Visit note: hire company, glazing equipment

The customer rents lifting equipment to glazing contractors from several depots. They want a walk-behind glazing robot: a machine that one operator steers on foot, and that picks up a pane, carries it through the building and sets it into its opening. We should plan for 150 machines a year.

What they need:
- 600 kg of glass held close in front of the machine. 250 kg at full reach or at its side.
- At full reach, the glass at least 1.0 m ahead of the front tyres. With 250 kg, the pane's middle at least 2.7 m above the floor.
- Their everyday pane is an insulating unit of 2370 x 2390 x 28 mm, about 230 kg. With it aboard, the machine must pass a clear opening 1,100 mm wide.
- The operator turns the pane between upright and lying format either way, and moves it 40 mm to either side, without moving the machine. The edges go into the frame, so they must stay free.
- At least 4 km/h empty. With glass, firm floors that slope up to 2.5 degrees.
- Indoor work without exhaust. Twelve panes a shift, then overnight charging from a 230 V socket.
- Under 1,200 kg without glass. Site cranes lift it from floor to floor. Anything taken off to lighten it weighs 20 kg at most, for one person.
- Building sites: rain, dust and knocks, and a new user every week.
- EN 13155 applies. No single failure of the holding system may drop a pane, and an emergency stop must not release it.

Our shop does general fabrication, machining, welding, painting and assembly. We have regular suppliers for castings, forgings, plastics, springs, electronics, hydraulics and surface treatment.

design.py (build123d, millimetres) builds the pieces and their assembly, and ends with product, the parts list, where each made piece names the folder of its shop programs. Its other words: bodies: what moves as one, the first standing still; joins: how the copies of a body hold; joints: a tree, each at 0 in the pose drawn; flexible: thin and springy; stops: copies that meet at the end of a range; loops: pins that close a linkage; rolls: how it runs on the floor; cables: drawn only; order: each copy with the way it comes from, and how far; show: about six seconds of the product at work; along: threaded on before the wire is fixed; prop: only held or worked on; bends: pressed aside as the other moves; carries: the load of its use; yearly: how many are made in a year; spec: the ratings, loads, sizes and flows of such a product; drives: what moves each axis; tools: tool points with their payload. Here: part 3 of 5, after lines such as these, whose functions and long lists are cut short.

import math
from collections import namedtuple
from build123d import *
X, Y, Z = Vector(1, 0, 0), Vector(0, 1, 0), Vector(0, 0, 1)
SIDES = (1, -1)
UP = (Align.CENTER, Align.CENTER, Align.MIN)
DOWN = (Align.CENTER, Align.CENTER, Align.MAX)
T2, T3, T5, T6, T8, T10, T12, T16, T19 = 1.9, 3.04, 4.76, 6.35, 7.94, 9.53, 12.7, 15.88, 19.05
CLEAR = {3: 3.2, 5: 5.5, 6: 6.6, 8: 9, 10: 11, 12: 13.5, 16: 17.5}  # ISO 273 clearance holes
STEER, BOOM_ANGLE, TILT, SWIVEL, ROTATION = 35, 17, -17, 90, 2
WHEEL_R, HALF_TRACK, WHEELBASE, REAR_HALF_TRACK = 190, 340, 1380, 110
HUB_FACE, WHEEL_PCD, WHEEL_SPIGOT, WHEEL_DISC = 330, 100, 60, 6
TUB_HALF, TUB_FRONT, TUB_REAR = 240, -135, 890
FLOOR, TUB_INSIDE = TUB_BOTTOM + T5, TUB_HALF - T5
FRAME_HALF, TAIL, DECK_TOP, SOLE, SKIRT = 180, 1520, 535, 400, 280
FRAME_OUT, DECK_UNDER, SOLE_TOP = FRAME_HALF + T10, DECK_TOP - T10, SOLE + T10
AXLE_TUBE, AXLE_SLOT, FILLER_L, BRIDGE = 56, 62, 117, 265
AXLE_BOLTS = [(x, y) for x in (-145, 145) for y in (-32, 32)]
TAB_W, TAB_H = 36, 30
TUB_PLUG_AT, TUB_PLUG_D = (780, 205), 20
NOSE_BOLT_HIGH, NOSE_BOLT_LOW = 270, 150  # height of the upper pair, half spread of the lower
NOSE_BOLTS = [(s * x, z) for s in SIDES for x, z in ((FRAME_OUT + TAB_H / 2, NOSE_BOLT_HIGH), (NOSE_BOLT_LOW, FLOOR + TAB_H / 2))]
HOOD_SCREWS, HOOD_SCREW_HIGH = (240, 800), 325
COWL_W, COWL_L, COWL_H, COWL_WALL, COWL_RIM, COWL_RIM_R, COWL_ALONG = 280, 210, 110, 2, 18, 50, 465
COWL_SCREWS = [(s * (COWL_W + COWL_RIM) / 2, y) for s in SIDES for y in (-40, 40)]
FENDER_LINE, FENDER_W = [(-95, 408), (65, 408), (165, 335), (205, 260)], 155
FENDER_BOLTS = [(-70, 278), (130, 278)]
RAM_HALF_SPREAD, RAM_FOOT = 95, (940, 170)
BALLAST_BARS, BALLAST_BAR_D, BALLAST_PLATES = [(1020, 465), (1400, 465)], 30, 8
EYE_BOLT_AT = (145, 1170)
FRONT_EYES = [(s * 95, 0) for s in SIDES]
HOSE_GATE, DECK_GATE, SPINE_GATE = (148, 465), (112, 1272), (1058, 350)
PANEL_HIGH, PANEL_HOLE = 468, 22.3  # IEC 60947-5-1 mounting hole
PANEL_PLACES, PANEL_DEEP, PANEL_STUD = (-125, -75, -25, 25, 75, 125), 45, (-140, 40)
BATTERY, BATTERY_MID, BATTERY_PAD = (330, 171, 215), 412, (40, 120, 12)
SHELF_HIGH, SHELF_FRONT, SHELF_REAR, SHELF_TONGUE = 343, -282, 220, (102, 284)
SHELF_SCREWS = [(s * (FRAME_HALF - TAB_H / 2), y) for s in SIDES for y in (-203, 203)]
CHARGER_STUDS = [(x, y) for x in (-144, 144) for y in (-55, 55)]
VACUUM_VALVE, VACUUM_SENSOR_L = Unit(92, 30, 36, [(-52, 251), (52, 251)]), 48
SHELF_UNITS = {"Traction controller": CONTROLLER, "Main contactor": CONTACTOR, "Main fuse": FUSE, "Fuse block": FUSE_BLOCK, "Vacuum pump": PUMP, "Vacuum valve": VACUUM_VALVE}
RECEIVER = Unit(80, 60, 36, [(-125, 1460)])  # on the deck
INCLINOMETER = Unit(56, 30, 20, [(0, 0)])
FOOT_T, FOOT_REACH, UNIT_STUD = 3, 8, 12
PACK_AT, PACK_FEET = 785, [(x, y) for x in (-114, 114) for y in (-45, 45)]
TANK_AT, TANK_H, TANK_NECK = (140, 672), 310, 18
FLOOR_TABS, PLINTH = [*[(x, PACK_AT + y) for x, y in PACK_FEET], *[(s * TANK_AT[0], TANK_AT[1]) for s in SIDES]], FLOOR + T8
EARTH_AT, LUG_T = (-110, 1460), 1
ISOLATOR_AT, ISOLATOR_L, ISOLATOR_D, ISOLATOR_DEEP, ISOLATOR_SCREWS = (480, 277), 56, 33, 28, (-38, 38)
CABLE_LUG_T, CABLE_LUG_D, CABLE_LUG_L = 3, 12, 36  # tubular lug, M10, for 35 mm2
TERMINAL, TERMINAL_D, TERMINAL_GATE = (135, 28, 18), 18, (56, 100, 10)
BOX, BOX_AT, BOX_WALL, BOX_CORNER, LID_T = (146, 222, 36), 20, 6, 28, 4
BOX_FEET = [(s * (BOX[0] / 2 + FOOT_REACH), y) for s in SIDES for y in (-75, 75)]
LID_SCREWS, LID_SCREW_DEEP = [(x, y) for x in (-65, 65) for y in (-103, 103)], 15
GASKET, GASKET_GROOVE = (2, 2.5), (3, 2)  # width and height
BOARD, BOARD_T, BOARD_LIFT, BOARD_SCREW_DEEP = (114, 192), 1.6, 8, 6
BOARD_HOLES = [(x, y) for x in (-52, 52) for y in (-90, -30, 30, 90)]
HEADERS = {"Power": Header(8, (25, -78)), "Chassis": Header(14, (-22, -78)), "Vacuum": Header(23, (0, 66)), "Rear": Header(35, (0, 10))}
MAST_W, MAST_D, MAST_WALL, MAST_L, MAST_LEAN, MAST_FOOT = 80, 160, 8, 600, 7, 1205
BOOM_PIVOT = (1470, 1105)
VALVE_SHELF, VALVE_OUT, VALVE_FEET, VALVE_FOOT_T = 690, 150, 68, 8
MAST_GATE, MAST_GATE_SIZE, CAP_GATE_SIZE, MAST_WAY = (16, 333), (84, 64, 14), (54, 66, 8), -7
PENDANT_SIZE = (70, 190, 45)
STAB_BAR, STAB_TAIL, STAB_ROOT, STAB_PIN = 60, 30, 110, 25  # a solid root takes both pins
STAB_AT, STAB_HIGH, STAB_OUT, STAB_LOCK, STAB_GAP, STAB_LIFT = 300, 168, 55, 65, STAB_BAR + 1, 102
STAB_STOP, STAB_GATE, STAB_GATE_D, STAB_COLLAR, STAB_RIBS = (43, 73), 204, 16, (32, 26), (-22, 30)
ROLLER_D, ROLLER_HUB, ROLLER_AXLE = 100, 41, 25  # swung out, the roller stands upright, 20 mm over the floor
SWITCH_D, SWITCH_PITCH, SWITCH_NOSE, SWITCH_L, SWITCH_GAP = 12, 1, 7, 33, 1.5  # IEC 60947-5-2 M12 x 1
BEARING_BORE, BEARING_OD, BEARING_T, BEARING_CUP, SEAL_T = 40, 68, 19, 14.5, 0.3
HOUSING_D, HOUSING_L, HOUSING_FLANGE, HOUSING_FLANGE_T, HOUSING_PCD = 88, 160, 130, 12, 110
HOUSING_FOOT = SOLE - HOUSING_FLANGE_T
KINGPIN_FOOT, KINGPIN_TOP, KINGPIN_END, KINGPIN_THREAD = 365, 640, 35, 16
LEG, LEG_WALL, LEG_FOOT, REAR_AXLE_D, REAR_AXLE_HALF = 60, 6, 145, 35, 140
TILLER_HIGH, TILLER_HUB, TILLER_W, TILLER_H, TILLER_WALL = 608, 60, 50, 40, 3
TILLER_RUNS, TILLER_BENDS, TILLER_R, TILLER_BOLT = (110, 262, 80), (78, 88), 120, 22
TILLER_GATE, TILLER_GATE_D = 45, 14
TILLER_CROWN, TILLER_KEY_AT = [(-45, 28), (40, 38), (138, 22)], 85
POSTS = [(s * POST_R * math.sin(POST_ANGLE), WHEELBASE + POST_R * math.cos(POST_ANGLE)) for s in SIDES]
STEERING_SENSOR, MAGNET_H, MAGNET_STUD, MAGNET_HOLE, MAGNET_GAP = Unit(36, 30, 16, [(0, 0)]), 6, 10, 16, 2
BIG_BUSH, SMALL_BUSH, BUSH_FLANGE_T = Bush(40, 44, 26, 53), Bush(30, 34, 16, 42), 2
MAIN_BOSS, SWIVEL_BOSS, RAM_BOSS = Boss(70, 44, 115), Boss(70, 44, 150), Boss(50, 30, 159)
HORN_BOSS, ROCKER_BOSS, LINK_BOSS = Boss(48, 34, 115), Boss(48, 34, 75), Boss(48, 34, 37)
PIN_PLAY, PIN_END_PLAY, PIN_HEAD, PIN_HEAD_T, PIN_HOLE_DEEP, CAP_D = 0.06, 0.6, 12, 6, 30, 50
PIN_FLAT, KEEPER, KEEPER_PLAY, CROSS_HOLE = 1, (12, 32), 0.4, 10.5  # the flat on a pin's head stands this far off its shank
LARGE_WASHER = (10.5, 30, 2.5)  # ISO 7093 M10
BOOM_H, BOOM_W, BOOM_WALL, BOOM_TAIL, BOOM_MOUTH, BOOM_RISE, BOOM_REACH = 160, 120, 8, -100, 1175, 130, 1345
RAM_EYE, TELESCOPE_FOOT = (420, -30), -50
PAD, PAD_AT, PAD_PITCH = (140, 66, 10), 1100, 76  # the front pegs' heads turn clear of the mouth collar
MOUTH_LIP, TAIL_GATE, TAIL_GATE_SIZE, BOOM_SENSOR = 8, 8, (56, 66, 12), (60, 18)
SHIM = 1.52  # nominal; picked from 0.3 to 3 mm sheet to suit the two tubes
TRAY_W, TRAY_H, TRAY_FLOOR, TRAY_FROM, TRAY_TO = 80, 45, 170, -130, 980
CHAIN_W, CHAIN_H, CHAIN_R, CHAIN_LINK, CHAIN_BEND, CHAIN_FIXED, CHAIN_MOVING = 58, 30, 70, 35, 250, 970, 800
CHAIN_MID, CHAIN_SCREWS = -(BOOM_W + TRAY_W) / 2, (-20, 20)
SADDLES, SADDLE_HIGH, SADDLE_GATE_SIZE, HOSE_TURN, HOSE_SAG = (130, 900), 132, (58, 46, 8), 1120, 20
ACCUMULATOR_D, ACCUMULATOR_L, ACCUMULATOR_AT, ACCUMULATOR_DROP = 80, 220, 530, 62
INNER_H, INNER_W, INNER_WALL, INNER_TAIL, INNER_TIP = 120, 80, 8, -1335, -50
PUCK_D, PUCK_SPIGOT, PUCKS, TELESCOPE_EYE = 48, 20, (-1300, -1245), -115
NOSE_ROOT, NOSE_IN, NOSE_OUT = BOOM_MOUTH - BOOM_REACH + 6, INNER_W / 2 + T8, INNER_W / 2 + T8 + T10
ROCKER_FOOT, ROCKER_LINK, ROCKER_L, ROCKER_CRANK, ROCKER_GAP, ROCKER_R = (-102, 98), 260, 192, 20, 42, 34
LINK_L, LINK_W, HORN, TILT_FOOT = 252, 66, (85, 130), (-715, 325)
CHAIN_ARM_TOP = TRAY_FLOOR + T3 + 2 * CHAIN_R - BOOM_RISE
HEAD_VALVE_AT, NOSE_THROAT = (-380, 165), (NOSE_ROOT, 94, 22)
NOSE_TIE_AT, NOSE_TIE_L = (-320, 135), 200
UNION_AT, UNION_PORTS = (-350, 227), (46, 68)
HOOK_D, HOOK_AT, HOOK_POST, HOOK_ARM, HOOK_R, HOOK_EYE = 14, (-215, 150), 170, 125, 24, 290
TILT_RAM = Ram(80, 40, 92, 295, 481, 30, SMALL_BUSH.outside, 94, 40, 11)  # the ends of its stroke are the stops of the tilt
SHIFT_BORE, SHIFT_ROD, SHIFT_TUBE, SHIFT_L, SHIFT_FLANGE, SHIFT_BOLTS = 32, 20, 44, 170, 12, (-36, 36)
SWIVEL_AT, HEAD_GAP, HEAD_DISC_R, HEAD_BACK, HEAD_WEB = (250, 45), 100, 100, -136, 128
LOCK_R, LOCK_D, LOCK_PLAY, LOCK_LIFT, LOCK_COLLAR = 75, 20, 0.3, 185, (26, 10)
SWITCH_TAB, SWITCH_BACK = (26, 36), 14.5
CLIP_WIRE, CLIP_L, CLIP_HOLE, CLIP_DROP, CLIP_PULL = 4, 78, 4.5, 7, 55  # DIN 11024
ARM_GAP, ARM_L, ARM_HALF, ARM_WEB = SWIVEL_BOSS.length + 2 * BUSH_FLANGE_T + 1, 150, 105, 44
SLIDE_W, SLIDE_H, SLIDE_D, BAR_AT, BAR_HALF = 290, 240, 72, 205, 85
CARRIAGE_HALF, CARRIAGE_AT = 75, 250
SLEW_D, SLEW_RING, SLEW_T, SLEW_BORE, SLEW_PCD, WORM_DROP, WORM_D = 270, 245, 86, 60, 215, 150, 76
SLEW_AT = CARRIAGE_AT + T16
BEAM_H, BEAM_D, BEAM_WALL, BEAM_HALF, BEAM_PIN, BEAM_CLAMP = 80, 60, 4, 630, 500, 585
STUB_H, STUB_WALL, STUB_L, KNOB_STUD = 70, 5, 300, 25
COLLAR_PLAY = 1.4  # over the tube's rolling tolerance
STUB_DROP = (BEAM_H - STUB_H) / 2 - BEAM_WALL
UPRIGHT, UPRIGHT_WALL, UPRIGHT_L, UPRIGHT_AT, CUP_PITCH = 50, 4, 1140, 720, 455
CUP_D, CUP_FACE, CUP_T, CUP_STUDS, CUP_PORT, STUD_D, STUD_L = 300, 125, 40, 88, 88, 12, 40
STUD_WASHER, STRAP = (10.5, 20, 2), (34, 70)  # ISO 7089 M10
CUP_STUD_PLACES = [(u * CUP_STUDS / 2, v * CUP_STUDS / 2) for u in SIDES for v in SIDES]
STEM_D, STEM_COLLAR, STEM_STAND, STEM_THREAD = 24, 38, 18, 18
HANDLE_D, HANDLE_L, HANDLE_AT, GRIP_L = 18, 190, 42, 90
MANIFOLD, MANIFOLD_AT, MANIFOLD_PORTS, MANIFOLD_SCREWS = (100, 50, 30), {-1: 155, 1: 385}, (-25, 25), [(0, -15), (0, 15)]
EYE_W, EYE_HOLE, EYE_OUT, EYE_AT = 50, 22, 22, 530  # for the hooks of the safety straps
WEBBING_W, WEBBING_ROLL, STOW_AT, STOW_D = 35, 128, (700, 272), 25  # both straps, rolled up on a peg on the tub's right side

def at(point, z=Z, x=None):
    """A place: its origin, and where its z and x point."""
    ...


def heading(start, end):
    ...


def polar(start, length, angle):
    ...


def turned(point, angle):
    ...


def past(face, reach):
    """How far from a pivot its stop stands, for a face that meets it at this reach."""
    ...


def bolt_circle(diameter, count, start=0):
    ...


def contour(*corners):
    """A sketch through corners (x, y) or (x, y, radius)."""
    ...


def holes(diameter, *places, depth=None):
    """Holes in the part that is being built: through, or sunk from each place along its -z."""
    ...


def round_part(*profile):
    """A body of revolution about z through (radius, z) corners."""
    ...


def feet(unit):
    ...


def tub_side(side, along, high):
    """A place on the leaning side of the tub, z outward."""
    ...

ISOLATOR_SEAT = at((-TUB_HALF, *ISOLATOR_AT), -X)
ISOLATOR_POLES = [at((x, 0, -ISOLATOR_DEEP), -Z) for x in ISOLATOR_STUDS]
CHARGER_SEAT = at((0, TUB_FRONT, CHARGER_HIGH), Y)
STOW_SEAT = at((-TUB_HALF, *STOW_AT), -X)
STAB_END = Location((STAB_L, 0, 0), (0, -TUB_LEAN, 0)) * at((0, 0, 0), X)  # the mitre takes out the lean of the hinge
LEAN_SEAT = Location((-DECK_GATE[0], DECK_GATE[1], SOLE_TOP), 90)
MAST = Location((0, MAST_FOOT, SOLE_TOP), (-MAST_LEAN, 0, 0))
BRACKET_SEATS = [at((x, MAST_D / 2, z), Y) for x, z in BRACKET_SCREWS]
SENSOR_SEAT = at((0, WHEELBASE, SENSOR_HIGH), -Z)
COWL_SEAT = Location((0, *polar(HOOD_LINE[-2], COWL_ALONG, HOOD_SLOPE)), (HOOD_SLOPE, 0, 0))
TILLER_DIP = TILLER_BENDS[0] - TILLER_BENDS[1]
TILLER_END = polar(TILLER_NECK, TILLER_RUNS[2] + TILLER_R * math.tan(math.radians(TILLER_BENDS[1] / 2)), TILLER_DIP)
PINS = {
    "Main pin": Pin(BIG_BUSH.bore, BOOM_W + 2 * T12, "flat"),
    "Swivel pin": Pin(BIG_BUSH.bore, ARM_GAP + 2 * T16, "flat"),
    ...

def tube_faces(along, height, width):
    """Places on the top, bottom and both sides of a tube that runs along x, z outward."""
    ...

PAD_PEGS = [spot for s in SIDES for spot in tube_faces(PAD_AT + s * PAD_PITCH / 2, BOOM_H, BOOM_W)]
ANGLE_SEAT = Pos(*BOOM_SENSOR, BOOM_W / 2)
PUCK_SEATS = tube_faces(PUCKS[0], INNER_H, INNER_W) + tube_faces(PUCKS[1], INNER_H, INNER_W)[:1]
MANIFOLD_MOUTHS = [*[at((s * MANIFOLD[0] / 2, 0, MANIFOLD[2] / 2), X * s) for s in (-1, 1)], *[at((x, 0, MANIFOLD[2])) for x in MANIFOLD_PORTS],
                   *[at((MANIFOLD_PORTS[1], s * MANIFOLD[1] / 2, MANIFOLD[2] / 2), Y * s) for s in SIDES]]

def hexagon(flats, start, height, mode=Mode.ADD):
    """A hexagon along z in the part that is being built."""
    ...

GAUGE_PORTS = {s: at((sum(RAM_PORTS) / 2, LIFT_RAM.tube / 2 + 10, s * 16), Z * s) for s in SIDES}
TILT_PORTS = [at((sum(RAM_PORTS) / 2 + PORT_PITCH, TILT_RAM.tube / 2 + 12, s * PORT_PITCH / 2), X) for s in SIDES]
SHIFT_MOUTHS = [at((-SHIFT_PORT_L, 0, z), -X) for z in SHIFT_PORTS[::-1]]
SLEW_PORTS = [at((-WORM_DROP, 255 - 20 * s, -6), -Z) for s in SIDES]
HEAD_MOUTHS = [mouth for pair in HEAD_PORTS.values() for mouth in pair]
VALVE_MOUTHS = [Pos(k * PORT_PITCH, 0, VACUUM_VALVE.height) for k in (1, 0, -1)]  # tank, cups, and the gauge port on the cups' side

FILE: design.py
def make_proximity_switch():  # with its lock nut
    with BuildPart() as switch:
        with Locations((0, 0, -SWITCH_NOSE)):
            Cylinder(SWITCH_D / 2, SWITCH_NOSE + SWITCH_L, align=UP)
        hexagon(17, 0, 4)
    return switch.part


def make_steering_magnet():
    with BuildPart() as magnet:
        Cylinder(4, MAGNET_STUD, align=DOWN)
        hexagon(17, 0, MAGNET_H)
    return magnet.part


def make_panel_device(head, rise, edge):
    """A 22 mm panel unit: collar, operator and the contact block behind."""
    return round_part((0, -PANEL_DEEP), (9.5, -PANEL_DEEP), (9.5, -14), (11, -14), (11, 0), (15, 0), (15, 9), (9, 9), (9, 12), (head / 2, 12), (head / 2, rise, edge), (0, rise))


def make_tiller_head():
    with BuildPart() as head:
        with BuildSketch():
            add(contour((-10, -30), (50, -160, 30), (135, -160, 35), (135, 160, 35), (50, 160, 30), (-10, 30)))
            for s in SIDES:
                add(contour((32, s * 50, 8), (70, s * 132, 12), (107, s * 132, 12), (107, s * 50, 8)), mode=Mode.SUBTRACT)
        extrude(amount=13, both=True)
        chamfer(head.edges().group_by(Axis.Z)[0] + head.edges().group_by(Axis.Z)[-1], 6)
        with BuildSketch(Plane.XZ):
            add(contour((TILLER_CROWN[0][0], -28, 5), (TILLER_CROWN[-1][0], -28, 14), *[(*p, 8) for p in reversed(TILLER_CROWN)]))
        extrude(amount=TILLER_HUB / 2, both=True)
        with BuildSketch(Plane.YZ):
            RectangleRounded(TILLER_W + 0.4, TILLER_H + 0.4, 2 * TILLER_WALL)
        extrude(amount=-50, mode=Mode.SUBTRACT)
        holes(CLEAR[10], at((-TILLER_BOLT, 0, 0), Y))
    return head.part


def make_throttle():
    with BuildPart() as throttle:
        with BuildSketch(Plane.XZ):
            add(contour((-34, 0, 3), (34, 0, 3), (34, 22, 5), (0, 14, 20), (-34, 22, 5)))
        extrude(amount=18, both=True)
    return throttle.part


def make_belly_button():
    with BuildPart() as button:
        Box(56, 26, 16, align=UP)
        fillet(button.edges().group_by(Axis.Z)[-1], 6)
    return button.part


def make_tiller_key():  # with its lock and its fob, as one piece
    with BuildPart() as key:
        Cylinder(9, 4, align=UP)
        with BuildSketch(Plane.XZ):
            for high, length, width in ((10, 18, 8), (26, 26, 22), (62, 50, 16)):
                with Locations((0, high)):
                    SlotOverall(length, width, rotation=90)
        extrude(amount=1.5, both=True)
    return key.part


def make_tiller_stop_button():
    return round_part((0, 0), (10, 0), (10, 10), (16, 10), (16, 22, 8), (0, 22))


def make_pendant():
    with BuildPart() as pendant:
        Box(*PENDANT_SIZE, align=UP)
        fillet(pendant.edges().filter_by(Axis.Z), 12)
        with Locations((0, -22, 45)), GridLocations(30, 23, 2, 6):
            Cylinder(8, 4, align=UP)
        with Locations((0, 70, 45)):
            add(make_tiller_stop_button())
    return pendant.part


# Where each link stands

def side_view(y, z, x=0):
    """x forward, y up, z toward the machine's right."""
    return at((x, y, z), -X, -Y)


BOOM = side_view(*BOOM_PIVOT) * Rot(0, 0, BOOM_ANGLE)
NOSE = BOOM * Pos(BOOM_REACH, BOOM_RISE)
HEAD = NOSE * Rot(0, 0, TILT)
ARM = HEAD * Pos(*SWIVEL_AT) * Rot(0, -SWIVEL, 0)
HORN_PIN = turned(HORN, TILT)
HORN_SPAN = math.dist(ROCKER_FOOT, HORN_PIN)
ROCKER_ANGLE = heading(ROCKER_FOOT, HORN_PIN) + math.degrees(math.acos((ROCKER_LINK**2 + HORN_SPAN**2 - LINK_L**2) / (2 * ROCKER_LINK * HORN_SPAN)))
LINK_PIN, TILT_EYE = polar(ROCKER_FOOT, ROCKER_LINK, ROCKER_ANGLE), polar(ROCKER_FOOT, ROCKER_L, ROCKER_ANGLE + ROCKER_CRANK)
LIFT_EYE = (BOOM * Pos(*RAM_EYE)).position
LIFT_SPAN = (RAM_FOOT[0] - LIFT_EYE.Y, LIFT_EYE.Z - RAM_FOOT[1])
HAND = {1: "left", -1: "right"}
FRAMES = {
    "chassis": Location(),
    "steering": Location((0, WHEELBASE, 0), (0, 0, -STEER)),
    "boom": BOOM,
    "inner boom": NOSE,
    "rocker": NOSE * Location(ROCKER_FOOT, ROCKER_ANGLE),
    "tilt link": NOSE * Location(LINK_PIN, heading(LINK_PIN, HORN_PIN)),
    "tilt barrel": NOSE * Location(TILT_FOOT, heading(TILT_FOOT, TILT_EYE)),
    "tilt rod": NOSE * Location(TILT_EYE, heading(TILT_FOOT, TILT_EYE)),
    "head": HEAD,
    "swivel arm": ARM,
    "swivel lock": ARM * at((0, PINS["Swivel pin"].grip / 2, -LOCK_R), Y),
    "swivel clip": ARM * at((0, -PINS["Swivel pin"].grip / 2 - CLIP_DROP, -LOCK_R), Y),
    "carriage": ARM * Pos(BAR_AT, 0),
    "cup frame": ARM * Location((SLEW_AT + SLEW_T + T12 + BEAM_D / 2, 0, 0), (ROTATION, 0, 0)),
}
for side, hand in HAND.items():
    wall = Plane(tub_side(side, STAB_AT, STAB_HIGH))
    hinge = at(wall.origin + wall.z_dir * STAB_OUT, wall.y_dir * side, Y)
    FRAMES[f"{hand} wheel"] = at((side * HALF_TRACK, 0, WHEEL_R), X * side)
    FRAMES[f"{hand} rear wheel"] = FRAMES["steering"] * at((side * REAR_HALF_TRACK, 0, WHEEL_R), X * side)
    FRAMES[f"{hand} lift barrel"] = side_view(*RAM_FOOT, side * RAM_HALF_SPREAD) * Rot(0, 0, heading((0, 0), LIFT_SPAN))
    FRAMES[f"{hand} lift rod"] = FRAMES[f"{hand} lift barrel"] * Pos(math.hypot(*LIFT_SPAN), 0)
    FRAMES[f"{hand} stabiliser"] = hinge
    FRAMES[f"{hand} stabiliser lock"] = hinge * Pos(STAB_LOCK, 0, PINS["Stabiliser pin"].grip / 2)
    FRAMES[f"{hand} roller"] = hinge * STAB_END * Pos(0, 0, T16)


# Where each copy stands, what it is joined to, and the order in which it goes in

PLACES, BODIES, JOINS = {}, {body: [] for body in FRAMES}, []
HERE = Location()


class Bench:
    """A sub-assembly. Places and ways are given in the frame of its body."""

    def __init__(self, name, body):
        self.name, self.body, self.steps = name, body, []

    def put(self, piece, place=HERE, way=None, travel=60, body=None, **joins):
        """Adds one copy, or the pieces of one bought unit. Without a way it comes down its own z."""
        body = body or self.body
        copies = [add_copy(name, body, place) for name in ([piece] if isinstance(piece, str) else piece)]
        self.steps.append({"put": copies, "from": direction(FRAMES[body], way) if way else direction(FRAMES[body] * place), "travel": travel})
        for kind, others in joins.items():
            JOINS.extend([copies[0], other, kind] for other in ([others] if isinstance(others, str) else others))
        return copies[0]

    def each(self, piece, places, **how):
        return [self.put(piece, place, **how) for place in places]

    def along_with(self, piece, body, place=HERE):
        """A further piece of the unit that was put last."""
        self.steps[-1]["put"].append(add_copy(piece, body, place))

    def take(self, other, way, travel):
        self.steps += [{"group": other.name, "steps": other.steps}, {"put": [f"@{other.name}"], "from": direction(FRAMES[other.body], way), "travel": travel}]

    def bushes(self, boss, size, place, body=None):
        piece = "Main bush" if size.bore == BIG_BUSH.outside else "Link bush"
        self.each(piece, [place * at((0, 0, s * size.length / 2), Z * s) for s in SIDES], travel=30, body=body, press=boss)

    def cap(self, place, body=None, small=False):
        self.put("Large washer" if small else "Pin cap", place, travel=20, body=body)
        self.put("Pin bolt, thread lock", place * Pos(0, 0, LARGE_WASHER[2] if small else T5), travel=30, body=body)

    def pin(self, piece, place, body=None):
        """A pin with its cap, centred on the place."""
        size = PINS[piece]
        self.put(piece, place * Pos(0, 0, size.grip / 2), travel=size.grip + 10, body=body)
        self.cap(place * at((0, 0, size.grip / 2 - round(size.grip + PIN_END_PLAY, 1)), -Z), body, size.d == LOCK_D)
        if size.key == "bolt":
            for fastener, s, travel in (("Lock nut", -1, 5), ("Cross bolt", 1, 70)):  # both come up between the plates that carry the boss
                self.put(fastener, place * at((s * RAM_BOSS.outside / 2, 0, 0), X * s), body=body)
                self.steps[-1] = {"put": self.steps[-1]["put"], "path": [direction(FRAMES[body or self.body] * place, move) for move in (X * s * travel, -Y * 90)]}

    def keeper(self, piece, place, plate):
        """The welded bar that the flat on a pin's head lies against."""
        size = PINS[piece]
        self.put("Pin keeper", place * Pos(size.d / 2 + PIN_FLAT + KEEPER_PLAY + KEEPER[0] / 2, 0, size.grip / 2), travel=20, weld=plate)

    def unit(self, piece, unit, seat, body=None):
        """A bought unit on its screwed feet; the right one of a pair is turned round."""
        self.each(piece, [seat * Location((x, y), 180 * (x < 0 and len(unit.places) > 1)) for x, y in unit.places], body=body)
        self.each("Unit screw, thread lock", [seat * Pos(x, y, FOOT_T) for x, y in feet(unit)], travel=20, body=body)

    def lock(self, piece, body, collar, travel):
        pin = Bench(body, body)
        pin.put(piece)
        pin.put("Ball knob", Pos(0, 0, collar[1]), travel=20)
        self.take(pin, Z, travel)


def add_copy(piece, body, place):
    PLACES.setdefault(piece, []).append(FRAMES[body] * place)
    BODIES[body].append(f"{piece}-{len(PLACES[piece])}")
    return BODIES[body][-1]


def direction(frame, way=Z):
    return [round(v, 6) for v in (frame * Pos(way)).position - frame.position]


def point(frame, *local):
    return [round(v, 4) for v in (frame * Pos(*local)).position]


def paired(side, inner, thickness):
    """Where one of two plates starts whose inner faces lie this far from the middle."""
    return inner if side > 0 else -inner - thickness


def lengthwise(side, inner, thickness):
    return at((paired(side, inner, thickness), 0, 0), X)


def crosswise(side, rear, thickness):
    return at((0, rear - thickness * (side < 0), 0), -Y * side, X * side)


def stabiliser_hinge(side):
    return FRAMES[f"{HAND[side]} stabiliser"] * at((0, 0, 0), -Z * side)


def stabiliser_stop(side):
    return stabiliser_hinge(side) * at((-past(STAB_BAR / 2, STAB_STOP[1]), sum(STAB_STOP) / 2, 0), -X)


def lock_switch(side):
    """On the upper lug, facing the collar of a lock pin that is right down in the outer hole."""
    return FRAMES[f"{HAND[side]} stabiliser"] * at((-STAB_COLLAR[0] / 2 - SWITCH_GAP - SWITCH_NOSE, -side * STAB_LOCK, (PINS["Stabiliser pin"].grip + SWITCH_TAB[0]) / 2), -X, Z)


def weld_chassis():
    b = Bench("chassis weldment", "chassis")
    tub = b.put("Tub")
    b.put("Battery tray", Pos(0, BATTERY_MID, FLOOR), travel=220, weld=tub)
    b.put("Strap peg", STOW_SEAT, weld=tub)
    b.each("Hood tab", [at((s * TUB_INSIDE, y, HOOD_SCREW_HIGH), -X * s, -Y * s) for s in SIDES for y in HOOD_SCREWS], weld=tub)
    b.each("Screw tab", [at((s * TUB_INSIDE, y, z), -X * s) for s in SIDES for y, z in FENDER_BOLTS], weld=tub)
    b.each("Screw tab", [Pos(x, y, FLOOR) for x, y in FLOOR_TABS], weld=tub)
    frames = b.each("Frame plate", [lengthwise(s, FRAME_HALF, T10) for s in SIDES], way=Z, travel=220, weld=tub)
    bridge = b.put("Axle bridge", Pos(0, 0, BRIDGE), travel=120, weld=frames)
    b.each("Eye bolt pad", [Pos(x, y, BRIDGE + T12) for x, y in FRONT_EYES], weld=bridge)
    bulkhead = b.put("Bulkhead", crosswise(1, TUB_REAR, T8), Z, 450, weld=[tub, *frames])
    sole = b.put("Sole plate", Pos(0, WHEELBASE, SOLE), travel=160, weld=frames)
    mast = b.put("Mast", MAST, travel=160, weld=sole)
    spines = b.each("Spine plate", [lengthwise(s, MAST_W / 2, T12) for s in SIDES], way=Z, travel=950, weld=[bulkhead, mast, sole])
    b.put("Ram boss", at((0, *RAM_FOOT), X), travel=200, weld=spines)
    b.put("Screw tab", EARTH, Z, weld=sole)
    lid = Bench("deck", "chassis")
    deck = lid.put("Deck", Pos(0, 0, DECK_UNDER), weld=[bulkhead, *frames])  # also a fillet across the gap round the mast
    lid.each("Eye bolt pad", [at((s * EYE_BOLT_AT[0], EYE_BOLT_AT[1], DECK_UNDER), -Z) for s in SIDES], weld=deck)
    b.take(lid, Vector(direction(MAST)), 560)
    b.put("Mast cap", MAST * Pos(0, 0, MAST_L), weld=mast)
    b.each("Stop post", [Pos(x, y, DECK_UNDER) for x, y in POSTS], weld=deck)
    heads = [b.put("Mast head", lengthwise(s, MAST_W / 2, T12), X * s, weld=mast) for s in SIDES]
    pivot = at((0, *BOOM_PIVOT), X)
    boss = b.put("Main boss", pivot, travel=140, weld=heads)
    b.put("Valve shelf", Pos(0, DECK_GATE[1], VALVE_SHELF), X, weld=mast)
    for s, frame in zip(SIDES, frames):
        lugs = b.each("Stabiliser lug", [stabiliser_hinge(s) * Pos(0, 0, paired(v, STAB_GAP / 2, T12)) for v in SIDES], way=X * s, weld=tub)
        b.put("Stabiliser stop", stabiliser_stop(s), weld=lugs)
        b.put("Lock switch tab", lock_switch(s) * Pos(0, 0, -T5), travel=20, weld=lugs[s > 0])
        b.put("Bulkhead wing", crosswise(s, TUB_REAR, T8), Y, 40, weld=[tub, frame])
        b.each("Tub rib", [crosswise(s, STAB_AT + y, T8) for y in STAB_RIBS], way=Z, travel=260, weld=[tub, frame])
        b.put("Screw tab", at((s * (FRAME_OUT + TAB_H / 2), TUB_FRONT, NOSE_BOLT_HIGH), Y, Z), -Y, weld=frame)
        b.put("Screw tab", at((s * NOSE_BOLT_LOW, TUB_FRONT, FLOOR + TAB_H / 2), Y), -Y, weld=tub)
        b.put("Screw tab", at((s * (FRAME_HALF - TAB_H / 2), TAIL - T8, PANEL_HIGH), Y, Z), weld=frame)
        b.each("Screw tab", [at((x, BATTERY_MID + y, SHELF_HIGH - T8), Z, Y) for x, y in SHELF_SCREWS if x * s > 0], weld=frame)
        b.each("Ballast bar", [at((s * FRAME_HALF, y, z), X * s) for y, z in BALLAST_BARS], weld=frame)
    b.bushes(boss, MAIN_BOSS, pivot)
    return b

def fit_running_gear(b):
    b.put("Transaxle", Pos(0, 0, WHEEL_R), -Y, 380)
    for hand in HAND.values():
        b.along_with("Half shaft", f"{hand} wheel", Pos(0, 0, HUB_FACE - HALF_TRACK))
    b.each("Flange screw, thread lock", [Pos(x, y, BRIDGE + T12) for x, y in AXLE_BOLTS])
    front = crosswise(1, TUB_FRONT, T5)
    nose = Bench("front plate", "chassis")
    plate = nose.put("Front plate", front)
    nose.each("Slot filler", [tub_side(s, 0, WHEEL_R) * Pos(0, 0, -T5) for s in SIDES], way=Y, weld=plate)
    nose.each("Weld stud", [CHARGER_SEAT * Pos(x, y) for x, y in CHARGER_STUDS], travel=20, weld=plate)
    nose.put("Charger", CHARGER_SEAT)
    nose.each("Small lock nut", [CHARGER_SEAT * Pos(x, y, FOOT_T) for x, y in CHARGER_STUDS], travel=20)
    b.take(nose, -Y, 140)
    b.each("Panel bolt, thread lock", [front * Pos(x, z, T5) for x, z in NOSE_BOLTS])
    for s, hand in HAND.items():
        fender = Bench(f"{hand} fender", "chassis")
        plate = fender.put("Fender plate", lengthwise(s, TUB_HALF, T3))
        fender.put("Fender wing", lengthwise(s, TUB_HALF + T3, FENDER_W), X * s, weld=plate)
        b.take(fender, X * s, 150)
        b.each("Panel bolt, thread lock", [at((s * (TUB_HALF + T3), y, z), X * s) for y, z in FENDER_BOLTS])
        b.put(["Drive rim", "Drive tyre"], travel=220, body=f"{hand} wheel")
        b.each("Wheel bolt, thread lock", [Pos(x, y, HUB_FACE - HALF_TRACK + WHEEL_DISC) for x, y in bolt_circle(WHEEL_PCD, 5)], travel=100, body=f"{hand} wheel")
        arm = Bench(f"{hand} stabiliser", f"{hand} stabiliser")
        root = arm.put("Stabiliser root")
        tube = arm.put("Stabiliser arm", way=X, weld=root)
        end, stub = STAB_END * Pos(0, 0, T16), Bench(f"{hand} roller axle", arm.body)
        plate = stub.put("Stabiliser end", end * Pos(0, 0, -T16), weld=tube)
        stub.put("Roller axle", end, weld=plate)
        arm.take(stub, X, 40)
        arm.put("Stabiliser roller", body=f"{hand} roller")
        arm.cap(end * Pos(0, 0, ROLLER_HUB), small=True)
        b.take(arm, X, 140)
        b.pin("Stabiliser pin", FRAMES[arm.body])
        b.lock("Stabiliser lock pin", f"{hand} stabiliser lock", STAB_COLLAR, STAB_LIFT)
        b.each("Proximity switch", [stabiliser_stop(s) * Pos(0, 0, T8), lock_switch(s)], travel=15)  # a stabiliser counts when both see steel: the arm, and its pin
        b.put("Tub grommet", tub_side(s, STAB_GATE, STAB_HIGH), travel=15, snap="Tub-1")


def fit_steering(b):
    foot = Pos(0, WHEELBASE, HOUSING_FOOT)
    seats = [at((0, 0, HOUSING_FOOT + BEARING_T), -Z), Pos(0, 0, HOUSING_FOOT + HOUSING_L - BEARING_T)]
    head = Bench("steering head", "chassis")
    housing = head.put("Steering housing", foot)
    head.each("Bearing cup", [Pos(0, WHEELBASE) * seat for seat in seats], press=housing)
    b.take(head, -Z, 180)
    b.each("Housing bolt, thread lock", [foot * at((x, y, 0), -Z) for x, y in bolt_circle(HOUSING_PCD, 4, 45)])
    fork = Bench("steering leg", "steering")
    kingpin = fork.put("Kingpin", Pos(0, 0, HOUSING_FOOT))
    fork.put("Steering leg", at((0, 0, WHEEL_R), X, Z), -Z, weld=kingpin)
    fork.put("Bearing seal", Pos(0, 0, HOUSING_FOOT - SEAL_T), travel=280)
    fork.put("Bearing cone", seats[0], Z, 280, press=kingpin)
    b.take(fork, -Z, 280)
    b.put("Bearing cone", seats[1], travel=130, body="steering")
    b.put("Bearing seal", Pos(0, 0, HOUSING_FOOT + HOUSING_L), travel=110, body="steering")
    b.put("Bearing nut", Pos(0, 0, HOUSING_FOOT + HOUSING_L + SEAL_T), travel=110, body="steering")
    b.put("Rear axle", at((0, 0, WHEEL_R), X), travel=200, body="steering")
    for s, hand in HAND.items():
        b.put(["Rear rim", "Rear tyre"], travel=130, body=f"{hand} rear wheel")
        b.along_with("Rear wheel bearing", "steering", at((s * REAR_HALF_TRACK, 0, WHEEL_R), X * s))
        b.cap(at((s * REAR_AXLE_HALF, 0, WHEEL_R), X * s), "steering")
    tiller = Bench("tiller", "steering")
    hub = tiller.put("Tiller hub", Pos(0, 0, TILLER_HIGH))
    tube = tiller.put("Tiller", TILLER, Y, weld=hub)
    tiller.put("Tiller grommet", TILLER * at((TILLER_GATE, 0, -TILLER_W / 2), -Z), travel=20, snap=tube)
    tiller.put("Tiller head", GRIPS, Vector(direction(GRIPS, X)))
    for piece, (start, end), along in (("Throttle", TILLER_CROWN[1:], 60), ("Tiller stop button", TILLER_CROWN[:2], 40)):
        x, z = polar(start, along, heading(start, end))
        tiller.along_with(piece, "steering", GRIPS * Location((x, 0, z), (0, -heading(start, end), 90)))
    tiller.along_with("Belly button", "steering", GRIPS * at((TILLER_CROWN[-1][0], 0, 0), X))
    tiller.along_with("Tiller key", "steering", GRIPS * at((TILLER_KEY_AT, 0, -TILLER_CROWN[0][1]), -Z))
    tiller.put("Tiller bolt", GRIPS * at((-TILLER_BOLT, TILLER_HUB / 2, 0), Y), travel=90)
    tiller.put("Lock nut", GRIPS * at((-TILLER_BOLT, -TILLER_HUB / 2, 0), -Y))
    b.take(tiller, Z, 80)
    b.put("Tiller bolt", at((-TILLER_HUB / 2, 0, TILLER_HIGH), -X), travel=90, body="steering")
    b.put("Lock nut", at((TILLER_HUB / 2, 0, TILLER_HIGH), X), travel=30, body="steering")
    b.put("Steering magnet", Pos(0, 0, KINGPIN_TOP), travel=20, body="steering")
    sensor = Bench("steering sensor", "chassis")
    sensor.put("Sensor bracket")
    sensor.unit("Steering sensor", STEERING_SENSOR, SENSOR_SEAT)
    b.take(sensor, Y, 12)
    b.each("Foot screw, thread lock", [MAST * seat * Pos(0, 0, T5) for seat in BRACKET_SEATS], travel=25)


def build_control_box():
    card = Bench("control board", "chassis")
    board = card.put("Control board", BOX_SEAT * Pos(0, 0, BOARD_LIFT))
    for name, header in HEADERS.items():
        card.put(f"{name} header", BOX_SEAT * Pos(*header.place, BOARD_LIFT + BOARD_T), travel=10, solder=board)
    b = Bench("control box", "chassis")
    b.put("Control box", BOX_SEAT)
    b.along_with("Box gasket", "chassis", BOX_SEAT * Pos(0, 0, BOX[2] - GASKET_GROOVE[1]))
    b.take(card, Z, 50)
    b.each("Board screw", [BOX_SEAT * Pos(x, y, BOARD_LIFT + BOARD_T) for x, y in BOARD_HOLES])
    b.put("Box lid", BOX_SEAT * Pos(0, 0, BOX[2]))
    b.each("Lid screw", [BOX_SEAT * Pos(x, y, BOX[2] + LID_T) for x, y in LID_SCREWS], travel=25)
    return b


def fit_power(b):
    b.each("Bulkhead grommet", [at((s * HOSE_GATE[0], TUB_REAR - T8, HOSE_GATE[1]), -Y) for s in SIDES], travel=20, snap="Bulkhead-1")
    b.put("Mast grommet", MAST * at((MAST_W / 2, *MAST_GATE), X), travel=20, snap="Mast-1")
    b.put("Cap grommet", MAST * Pos(0, MAST_GATE[0], MAST_L + T5), travel=20, snap="Mast cap-1")
    b.each("Deck grommet", [Pos(s * DECK_GATE[0], DECK_GATE[1], DECK_TOP) for s in SIDES], travel=20, snap="Deck-1")
    b.put("Tub plug", tub_side(1, *TUB_PLUG_AT), travel=15, snap="Tub-1")
    isolator = b.put("Battery isolator", ISOLATOR_SEAT)  # wired through the frame plate's window, before the batteries go in
    b.each("Unit screw, thread lock", [ISOLATOR_SEAT * Pos(x, 0, FOOT_T) for x in ISOLATOR_SCREWS], travel=20)
    for pole in ISOLATOR_POLES:
        for piece, high in (("Cable lug", 0), ("Stud washer", CABLE_LUG_T), ("Lock nut", CABLE_LUG_T + STUD_WASHER[2])):
            b.steps.append({"put": [add_copy(piece, b.body, ISOLATOR_SEAT * pole * Pos(0, 0, high))], "path": [[60, 0, 0], [0, 0, 150]]})
    b.put("Isolator boot", ISOLATOR_SEAT * at((0, 0, -ISOLATOR_DEEP), -Z), press=isolator)
    for s in SIDES:
        place = Location((0, BATTERY_MID - s * BATTERY[1] / 2, FLOOR), 90 - 90 * s)
        battery = b.put("Battery", place, travel=320)
        b.each("Terminal cover", [place * Pos(v * TERMINAL[0], BATTERY[1] / 2 - TERMINAL[1], BATTERY[2] + TERMINAL[2]) for v in SIDES], travel=25, press=battery)
    b.put("Power pack", Pos(0, PACK_AT, PLINTH), travel=450)
    b.each("Foot screw, thread lock", [Pos(x, PACK_AT + y, PLINTH + VALVE_FOOT_T) for x, y in PACK_FEET], travel=30)
    b.each("Vacuum tank", [Pos(s * TANK_AT[0], TANK_AT[1], PLINTH) for s in SIDES], travel=380)
    tray = Bench("electrics shelf", "chassis")
    shelf = tray.put("Shelf", Pos(0, BATTERY_MID, SHELF_HIGH))
    tray.each("Battery pad", [at((s * 55, BATTERY_MID, SHELF_HIGH), -Z) for s in SIDES], glue=shelf)
    tray.each("Shelf grommet", [SHELF * Pos(s * TERMINAL[0], 0) for s in SIDES], travel=20, snap=shelf)
    for piece, unit in SHELF_UNITS.items():
        tray.unit(piece, unit, SHELF)
    for piece, mouth in zip(("Hose fitting", "Hose fitting", "Vacuum sensor"), VALVE_MOUTHS):
        tray.each(piece, [valve_seat(s) * mouth for s in SIDES], travel=20)
    tray.take(build_control_box(), Z, 100)
    tray.each("Unit screw, thread lock", [BOX_SEAT * Pos(x, y, FOOT_T) for x, y in BOX_FEET], travel=20)
    b.take(tray, Z, 120)
    b.each("Foot screw, thread lock", [SHELF * Pos(x, y) for x, y in SHELF_SCREWS], travel=30)
    for name, header in HEADERS.items():
        b.put(f"{name} plug", BOX_SEAT * Pos(*header.place, BOX[2] + LID_T), travel=30, snap=f"{name} header-1")
    b.unit("Inclinometer", INCLINOMETER, LEAN_SEAT)
    b.unit("Radio receiver", RECEIVER, Pos(0, 0, DECK_TOP))
    b.put("Earth lug", EARTH * Pos(0, 0, T8))
    b.put("Earth bolt", EARTH * Pos(0, 0, T8 + LUG_T))
    back = at((0, TAIL, PANEL_HIGH), Y)
    panel = Bench("switch panel", "chassis")
    panel.put("Rear panel", back)
    for piece, x in zip(("Key switch", "Charging inlet", "Battery gauge", "Reserve buzzer", "Alarm lamp", "Emergency stop button"), PANEL_PLACES):
        panel.put(piece, back * Pos(x, 0, T2))
        panel.put("Panel nut", back * at((x, 0, 0), -Z))
    panel.put("Panel earth screw", back * Pos(*PANEL_STUD, T2))
    panel.put("Panel earth lug", PANEL_EARTH)
    panel.put("Small lock nut", PANEL_EARTH * Pos(0, 0, LUG_T))
    b.take(panel, Y, 70)
    b.each("Panel bolt, thread lock", [back * Pos(s * (FRAME_HALF - TAB_H / 2), 0, T2) for s in SIDES])
    b.put("Mast valve bank", MAST_VALVE)
    b.each("Foot screw, thread lock", [MAST_VALVE * Pos(s * VALVE_FEET, 0, VALVE_FOOT_T) for s in SIDES], travel=30)
    b.each("Eye bolt", [Location((s * EYE_BOLT_AT[0], EYE_BOLT_AT[1], DECK_TOP)) for s in SIDES])
    b.each("Eye bolt", [Pos(x, y, BRIDGE + T12 + T16) for x, y in FRONT_EYES])
    b.put("Pendant", PENDANT, magnet="Mast-1")


def build_boom():
    b = Bench("boom", "boom")
    axis = Pos(0, BOOM_RISE)
    tube = b.put("Outer boom", axis)
    tail = axis * at((BOOM_TAIL, 0, 0), -X)
    cap = b.put("Boom cap", tail, weld=tube)
    b.put("Mouth collar", axis * at((BOOM_MOUTH - 2 * T8, -COLLAR_PLAY / 2, 0), X), weld=tube)
    neck = axis * at((ACCUMULATOR_AT, -BOOM_H / 2 - ACCUMULATOR_DROP, 0), X)
    b.put("Accumulator hanger", neck * Pos(0, 0, -T6), -Y, weld=tube)
    cheeks = [b.put("Boom cheek", Pos(0, 0, paired(s, BOOM_W / 2, T12)), Z * s, weld=tube) for s in SIDES]
    b.put("Ram boss", Pos(*RAM_EYE), travel=170, weld=cheeks)
    b.keeper("Main pin", PIVOTS["main"], cheeks[1])
    tray = b.put("Chain tray", TRAY, -Z, weld=tube)
    saddles = b.each("Hose saddle", [at((x, 0, CHAIN_MID), -X, Z) for x in SADDLES], way=-Z, travel=90, weld=tray)
    for x, saddle in zip(SADDLES, saddles):
        b.put("Saddle grommet", at((x, SADDLE_HIGH, CHAIN_MID), X, Z), travel=20, snap=saddle)
    b.put("Tail grommet", tail * Pos(TAIL_GATE, 0, T5), travel=20, snap=cap)
    b.unit("Inclinometer", INCLINOMETER, axis * ANGLE_SEAT)
    b.put("Accumulator", neck)
    b.put("Accumulator nut", neck * at((0, 0, -T6), -Z), travel=25)
    b.put("Chain lower run", TRAY * Pos(CHAIN_BEND, 0, T3))
    b.each("Chain screw", [TRAY * Pos(CHAIN_FIXED - 10, y, T3 + FOOT_T) for y in CHAIN_SCREWS])
    b.each("Small lock nut", [TRAY * at((CHAIN_FIXED - 10, y, 0), -Z) for y in CHAIN_SCREWS], travel=20)
    b.put("Telescope barrel", axis * Pos(TELESCOPE_FOOT, 0), X, 1300)
    b.along_with("Telescope rod", "inner boom", Pos(TELESCOPE_EYE, 0))
    b.pin("Telescope foot pin", axis * Pos(TELESCOPE_FOOT, 0))

    inner = Bench("inner boom", "inner boom")
    tube = inner.put("Inner boom")
    packers = [inner.put("Nose packer", Pos(0, 0, paired(s, INNER_W / 2, T8)), Z * s, weld=tube) for s in SIDES]
    plates = [inner.put("Nose plate", Pos(0, 0, paired(s, NOSE_IN, T10)), Z * s, weld=packer) for s, packer in zip(SIDES, packers)]
    inner.put("Nose tie", at((NOSE_TIE_AT[0], NOSE_TIE_AT[1], 0), Y), travel=260, weld=plates)
    boss = inner.put("Main boss", travel=140, weld=plates)
    inner.put("Chain arm", CHAIN_END * Pos(0, 0, -T6), -Z, weld=plates[1])
    inner.put("Pendant hook", at((*HOOK_AT, -NOSE_OUT - HOOK_D / 2), X, -Z), -Z, weld=plates[1])
    inner.put("Union block", UNION, -Z, weld=plates[1])
    for pivot in ("rocker foot", "tilt foot"):
        inner.keeper("Nose pin", PIVOTS[pivot], plates[1])
    inner.each("Hose fitting", [UNION * at((x, 0, T16 * (s > 0)), Z * s) for x in UNION_PORTS for s in SIDES], travel=20)
    inner.bushes(boss, MAIN_BOSS, HERE)
    inner.each("Tail shim", PUCK_SEATS, travel=20)
    inner.each("Tail pad", [seat * Pos(0, 0, SHIM) for seat in PUCK_SEATS], travel=20)
    b.take(inner, X, 1300)
    first = len(b.steps)
    for spot in tube_faces(PAD_AT, BOOM_H - 2 * BOOM_WALL, BOOM_W - 2 * BOOM_WALL):
        for piece, deep in (("Mouth shim", SHIM), ("Mouth pad", SHIM + PAD[2])):
            b.put(piece, axis * spot * Pos(0, 0, -deep), X, 150)
    b.each("Pad peg, thread lock", [axis * spot for spot in PAD_PEGS], travel=20)
    for step in b.steps[first:]:  # pads and pegs go in with the telescope run out a little
        step["aside"] = {copy: direction(BOOM, X * 300) for copy in BODIES["inner boom"]}
    b.pin("Telescope eye pin", Pos(TELESCOPE_EYE, 0), "inner boom")
    b.put("Head valve bank", HEAD_VALVE, body="inner boom")
    b.each("Foot screw, thread lock", [HEAD_VALVE * Pos(s * VALVE_FEET, 0, VALVE_FOOT_T) for s in SIDES], body="inner boom")
    b.put("Chain upper run", CHAIN_END * Pos(CHAIN_BEND - CHAIN_MOVING + 10, 0), travel=20, body="inner boom")
    b.each("Unit screw, thread lock", [CHAIN_END * Pos(0, y, FOOT_T) for y in CHAIN_SCREWS], body="inner boom")
    b.each("Hose end", [HEAD_VALVE * mouth for mouth in HEAD_MOUTHS], travel=15, body="inner boom")
    return b


def fit_boom(b):
    for s, hand in HAND.items():
        ram = Bench(f"{hand} lift cylinder", f"{hand} lift barrel")
        ram.put(["Lift barrel", "Lift eye bush"])
        for piece in ("Lift rod", "Lift eye bush"):
            ram.along_with(piece, f"{hand} lift rod")
        ram.put("Port plug", GAUGE_PORTS[s], travel=15)
        b.take(ram, X, 450)
    b.pin("Lift pin", at((0, *RAM_FOOT), X))
    for s, hand in HAND.items():
        b.put("Overload sensor", GAUGE_PORTS[-s], travel=15, body=f"{hand} lift barrel")
    b.take(build_boom(), Y, 250)
    b.pin("Lift pin", at(RAM_EYE, -Z, -X), "boom")
    b.pin("Main pin", PIVOTS["main"], "boom")
    stack = FRAME_OUT + BALLAST_PLATES * T19
    for s in SIDES:
        b.each("Ballast plate", [lengthwise(s, FRAME_OUT + k * T19, T19) for k in range(BALLAST_PLATES)], way=X * s, travel=180)
        for y, z in BALLAST_BARS:
            b.put("Pin cap", at((s * stack, y, z), X * s))
            b.put("Ballast knob", at((s * (stack + T5), y, z), X * s))


def fit_head(b):
    head = Bench("head bracket", "head")
    web = head.put("Head web", at((HEAD_WEB, SWIVEL_AT[1], 0), X))
    swivel = at(SWIVEL_AT, Y)
    plates = [head.put("Index plate", swivel * Pos(0, 0, paired(s, HEAD_GAP / 2, T16)), Y * s, weld=web) for s in SIDES]
    boss = head.put("Swivel boss", swivel, travel=170, weld=plates)
    cheeks = [head.put("Head cheek", Pos(0, 0, paired(s, BOOM_W / 2, T12)), Z * s, weld=[web, *plates]) for s in SIDES]
    head.keeper("Main pin", PIVOTS["main"], cheeks[1])
    head.keeper("Horn pin", PIVOTS["horn"], cheeks[1])
    head.put("Switch tab", SWIVEL_SWITCH * Pos(0, 0, -T5), -Z, weld=plates[1])
    head.bushes(boss, SWIVEL_BOSS, swivel)
    head.put("Proximity switch", SWIVEL_SWITCH, travel=12)  # sees the lock pin only when the head is pinned straight ahead
    b.take(head, X, 160)
    b.pin("Main pin", PIVOTS["main"], "head")

    rocker = Bench("rocker", "rocker")
    boss = rocker.put("Rocker boss")
    plates = [rocker.put("Rocker plate", Pos(0, 0, paired(s, ROCKER_GAP / 2, T12)), Z * s, weld=boss) for s in SIDES]
    for pivot in ("link", "tilt eye"):
        rocker.keeper("Rocker pin", PIVOTS[pivot], plates[1])
    rocker.bushes(boss, ROCKER_BOSS, HERE)
    b.take(rocker, X, 200)
    b.pin("Nose pin", PIVOTS["rocker foot"], "inner boom")

    link = Bench("tilt link", "tilt link")
    plate = link.put("Tilt link", Pos(0, 0, -T16 / 2))
    short, long = link.put("Link boss", weld=plate), link.put("Horn boss", Pos(LINK_L, 0), travel=90, weld=plate)
    link.bushes(short, LINK_BOSS, HERE)
    link.bushes(long, HORN_BOSS, Pos(LINK_L, 0))
    b.take(link, Vector(-1, 1, 0).normalized(), 200)
    b.pin("Horn pin", PIVOTS["horn"], "head")
    b.pin("Rocker pin", PIVOTS["link"], "rocker")
    b.put("Tilt barrel", way=Y, travel=140, body="tilt barrel")
    b.along_with("Tilt rod", "tilt rod")
    b.along_with("Tilt eye bush", "tilt rod")
    for s in SIDES:
        b.along_with("Tilt eye bush", "tilt barrel", Pos(0, 0, s * (TILT_RAM.foot_w - TILT_RAM.eye_w) / 2))
    b.pin("Nose pin", PIVOTS["tilt foot"], "inner boom")
    b.pin("Rocker pin", PIVOTS["tilt eye"], "rocker")
    b.each("Hose end", TILT_PORTS, travel=15, body="tilt barrel")


def fit_wrist(b):
    arm = Bench("swivel arm", "swivel arm")
    back = arm.put("Slide back", at((ARM_L, 0, 0), X))
    plates = arm.each("Arm plate", [at((0, paired(s, ARM_GAP / 2, T16), 0), Y) for s in SIDES], way=-X, weld=back)
    for s in SIDES:
        arm.put("Arm web", Pos(ARM_L - ARM_WEB / 2, 0, paired(s, BOOM_W / 2, T10)), Z * s, 120, weld=[back, *plates])
        arm.put("Slide end", Pos(BAR_AT, 0, paired(s, SLIDE_W / 2 - T16, T16)), X, weld=back)
    arm.keeper("Swivel pin", PIVOTS["swivel"], plates[0])
    b.take(arm, X, 200)
    b.pin("Swivel pin", PIVOTS["swivel"], arm.body)
    b.lock("Swivel lock pin", "swivel lock", LOCK_COLLAR, 220)
    b.put("Swivel clip", way=-X, travel=CLIP_PULL, body="swivel clip")  # keeps the pin in when the head is tipped over

    carriage = Bench("carriage", "carriage")
    face = at((CARRIAGE_AT - BAR_AT, 0, 0), X)
    plate = carriage.put("Carriage plate", face)
    lugs = carriage.each("Carriage lug", [Pos(0, 0, paired(s, CARRIAGE_HALF - T19, T19)) for s in SIDES], way=-X, weld=plate)
    for s, lug in zip(SIDES, lugs):
        carriage.each("Link bush", [at((0, y * BAR_HALF, s * CARRIAGE_HALF), Z * s) for y in SIDES], press=lug)
    carriage.put("Carriage grommet", face * Pos(0, 0, T16), travel=30, snap=plate)
    carriage.put("Slew housing", SLEW)
    carriage.along_with("Slew ring", "cup frame", HUB * Pos(0, 0, -SLEW_T))
    carriage.each("Flange screw, thread lock", [face * at((x, y, 0), -Z) for x, y in bolt_circle(SLEW_PCD, 6)])
    b.take(carriage, X, 100)
    for y in (BAR_HALF, -BAR_HALF):
        b.put("Guide bar", Pos(BAR_AT, y), -Z, SLIDE_W + 10, arm.body)
        for s in SIDES:
            b.cap(at((BAR_AT, y, s * SLIDE_W / 2), Z * s), arm.body)
    b.put("Shift barrel", SHIFT_SEAT, travel=110, body=arm.body)
    b.along_with("Shift rod", "carriage", at((0, 0, -CARRIAGE_HALF), -Z))  # screwed into its lug with thread lock
    b.each("Cylinder screw, thread lock", [SHIFT_SEAT * Pos(0, y, SHIFT_FLANGE) for y in SHIFT_BOLTS], travel=30, body=arm.body)
    b.each("Hose end", [SHIFT_SEAT * mouth for mouth in SHIFT_MOUTHS], travel=15, body=arm.body)
    b.each("Hose end", [SLEW * mouth for mouth in SLEW_PORTS], travel=15, body=carriage.body)


def fit_hood(b):
    hood = Bench("hood", "chassis")
    top = hood.put("Hood top")
    for s in SIDES:
        hood.put("Hood side", lengthwise(s, TUB_INSIDE, T2), X * s, weld=top)
    hood.put("Cowl", COWL_SEAT)
    for x, y in COWL_SCREWS:
        hood.put("Cowl screw", COWL_SEAT * Pos(x, y, COWL_WALL), travel=20)
        hood.put("Small lock nut", COWL_SEAT * at((x, y, -T2), -Z), travel=20)
    b.take(hood, Z, 240)
    b.each("Hood screw, thread lock", [at((s * (TUB_INSIDE + T2), y, HOOD_SCREW_HIGH), X * s) for s in SIDES for y in HOOD_SCREWS], travel=20)
    b.each("Safety strap", [STOW_SEAT * Pos(0, 0, k * WEBBING_W) for k in range(2)], travel=80)
    b.put("Pin cap", STOW_SEAT * Pos(0, 0, 2 * WEBBING_W))
    b.put("Ballast knob", STOW_SEAT * Pos(0, 0, 2 * WEBBING_W + T5))


def cup_place(side, row):
    """The back of a cup, its port turned toward the hose."""
    return at((CUP_FACE - CUP_T, row * CUP_PITCH - STUB_DROP, side * UPRIGHT_AT), X, -Z * side)


def fit_cup_frame(b):
    beam = Bench("crossbeam", "cup frame")
    tube = beam.put("Crossbeam")
    beam.put("Hub plate", HUB, -X, weld=tube)
    for s in SIDES:
        beam.put("Screw tab", at((0, BEAM_H / 2, s * BEAM_CLAMP), Y), weld=tube)
        beam.put("Beam collar", at((0, -COLLAR_PLAY / 2, s * (BEAM_HALF - 12)), Z * s), weld=tube)
        beam.put("Manifold pad", manifold_place(s) * Pos(0, 0, -T8), weld=tube)
    for s in SIDES:
        beam.put("Beam grommet", at((s * BEAM_D / 2, 0, 0), X * s), travel=25, snap=tube)
        block = manifold_place(s)
        beam.put("Vacuum manifold", block)
        beam.each("Manifold screw, thread lock", [block * Pos(x, y, MANIFOLD[2]) for x, y in MANIFOLD_SCREWS])
        beam.put("Hose fitting", block * MANIFOLD_MOUTHS[2], travel=20)
        beam.put("Port plug", block * MANIFOLD_MOUTHS[5], travel=20)
        case = beam.put(["Gauge case", "Gauge dial"], block * MANIFOLD_MOUTHS[3])
        JOINS.append([case.replace("case", "dial"), case, "glue"])  # the gauge comes with its dial fitted
    b.take(beam, X, 100)
    b.each("Flange screw, thread lock", [HUB * Pos(x, y, T12) for x, y in bolt_circle(SLEW_PCD, 6)], travel=90, body=beam.body)
    b.each("Cup coupling", [manifold_place(s) * MANIFOLD_MOUTHS[k] for s in SIDES for k in (0, 1, 4)], travel=20, body=beam.body)
    for s, end in zip(SIDES, ("rear", "front")):
        post = Bench(f"{end} upright", "cup frame")
        middle = Pos(0, -STUB_DROP, s * UPRIGHT_AT)
        upright = post.put("Upright", middle * at((0, 0, 0), Y))
        stub = post.put("Upright stub", middle * at((0, 0, -s * UPRIGHT / 2), -Z * s), weld=upright)
        for v in SIDES:
            post.put("Upright gusset", middle * at((-s * v * T6 / 2, v * STUB_H / 2, -s * UPRIGHT / 2), X * s * v, -Z * s), weld=[upright, stub])
            post.put("Strap eye", middle * at((s * T8 / 2, v * EYE_AT, -s * UPRIGHT / 2), -X * s), -Z * s, weld=upright)
        post.put("Upright strap", middle * at((0, 0, s * UPRIGHT / 2), Z * s), weld=upright)
        seat = middle * at((-UPRIGHT / 2, CUP_PITCH + HANDLE_AT, 0), -X)
        post.put("Handle sleeve", seat * at((0, 0, -UPRIGHT_WALL), -Z), Y, 90)
        handle = post.put("Guide handle", seat, travel=80)
        post.put("Lock nut", seat * at((0, 0, -UPRIGHT), -Z))
        post.each("Tube plug", [middle * at((0, v * UPRIGHT_L / 2, 0), Y * v) for v in SIDES], press=upright)
        post.put("Handle grip", seat * Pos(0, 0, HANDLE_L), travel=100, press=handle)
        for row in (1, 0, -1):
            cup, back = Bench(f"{end} cup {2 - row}", "cup frame"), cup_place(s, row)
            shoulders = back * Pos(0, 0, -STUD_WASHER[2])
            stem = cup.put("Cup stem", shoulders * Pos(0, 0, -STUD_L - STEM_STAND))
            cup.put("Cup carrier", shoulders * Pos(0, 0, -STUD_L), weld=stem)
            cup.each("Cup spring", [shoulders * Pos(x, y, T10 - STUD_L) for x, y in CUP_STUD_PLACES])
            cup.each("Stud washer", [shoulders * Pos(x, y) for x, y in CUP_STUD_PLACES])  # keeps the preload off the soft plate
            cup.put(["Suction cup plate", "Suction cup seal"], back)
            cup.each("Cup stud", [shoulders * at((x, y, 0), -Z) for x, y in CUP_STUD_PLACES])
            cup.put("Hose fitting", back * at((CUP_PORT, 0, 0), -Z))
            post.take(cup, X, 90)
            seat = middle * at((-UPRIGHT / 2, row * CUP_PITCH, 0), -X)
            post.put("Large washer", seat, travel=30)
            post.put("Cup knob", seat * Pos(0, 0, LARGE_WASHER[2]), travel=30)
        b.take(post, Z * s, STUB_L)
        b.pin("Upright pin", at((0, 0, s * BEAM_PIN), Y), beam.body)
        b.put("Clamp knob", at((0, STUB_H / 2 - STUB_DROP + KNOB_STUD, s * BEAM_CLAMP), Y), body=beam.body)
    b.put(["Glass pane", "Pane edge seal"], at((CUP_FACE, 0, 0), X), body=beam.body)


def manifold_place(side):
    return at((0, BEAM_H / 2 + T8, MANIFOLD_AT[side]), Y, Z)


def valve_seat(side):
    return SHELF * Location(VACUUM_VALVE.places[side > 0], 90 - 90 * side)


SHELF = Pos(0, BATTERY_MID, SHELF_HIGH + T5)
BOX_SEAT = SHELF * Pos(0, BOX_AT)
MAST_VALVE = Location((VALVE_OUT, DECK_GATE[1], VALVE_SHELF + T8), 90)
PENDANT = MAST * at((0, MAST_D / 2, 430), Y, -X)
TILLER = at((0, TILLER_HUB / 2, TILLER_HIGH), X)
GRIPS = TILLER * Location(TILLER_END, TILLER_DIP) * Rot(-90, 0, 0)
TRAY = at((0, TRAY_FLOOR, CHAIN_MID), Y)
CHAIN_END = at((CHAIN_MOVING - 10 - BOOM_REACH, CHAIN_ARM_TOP, CHAIN_MID), Y)
HEAD_VALVE = at((*HEAD_VALVE_AT, -NOSE_OUT), -Z)
UNION = at((*UNION_AT, -NOSE_OUT), X, -Z)
SLEW = at((SLEW_AT - BAR_AT, 0, 0), X) * Rot(0, 0, -60)
EARTH = at((*EARTH_AT, SOLE_TOP + TAB_H / 2), Y)
PANEL_EARTH = at((PANEL_STUD[0], TAIL, PANEL_HIGH - PANEL_STUD[1]), -Y)
SHIFT_SEAT = at((BAR_AT, 0, -SLIDE_W / 2), -Z)
SWIVEL_SWITCH = at((SWIVEL_AT[0] - SWITCH_BACK - T5, SWIVEL_AT[1] + (SWITCH_TAB[1] - HEAD_GAP) / 2, -LOCK_R), -X, Z)
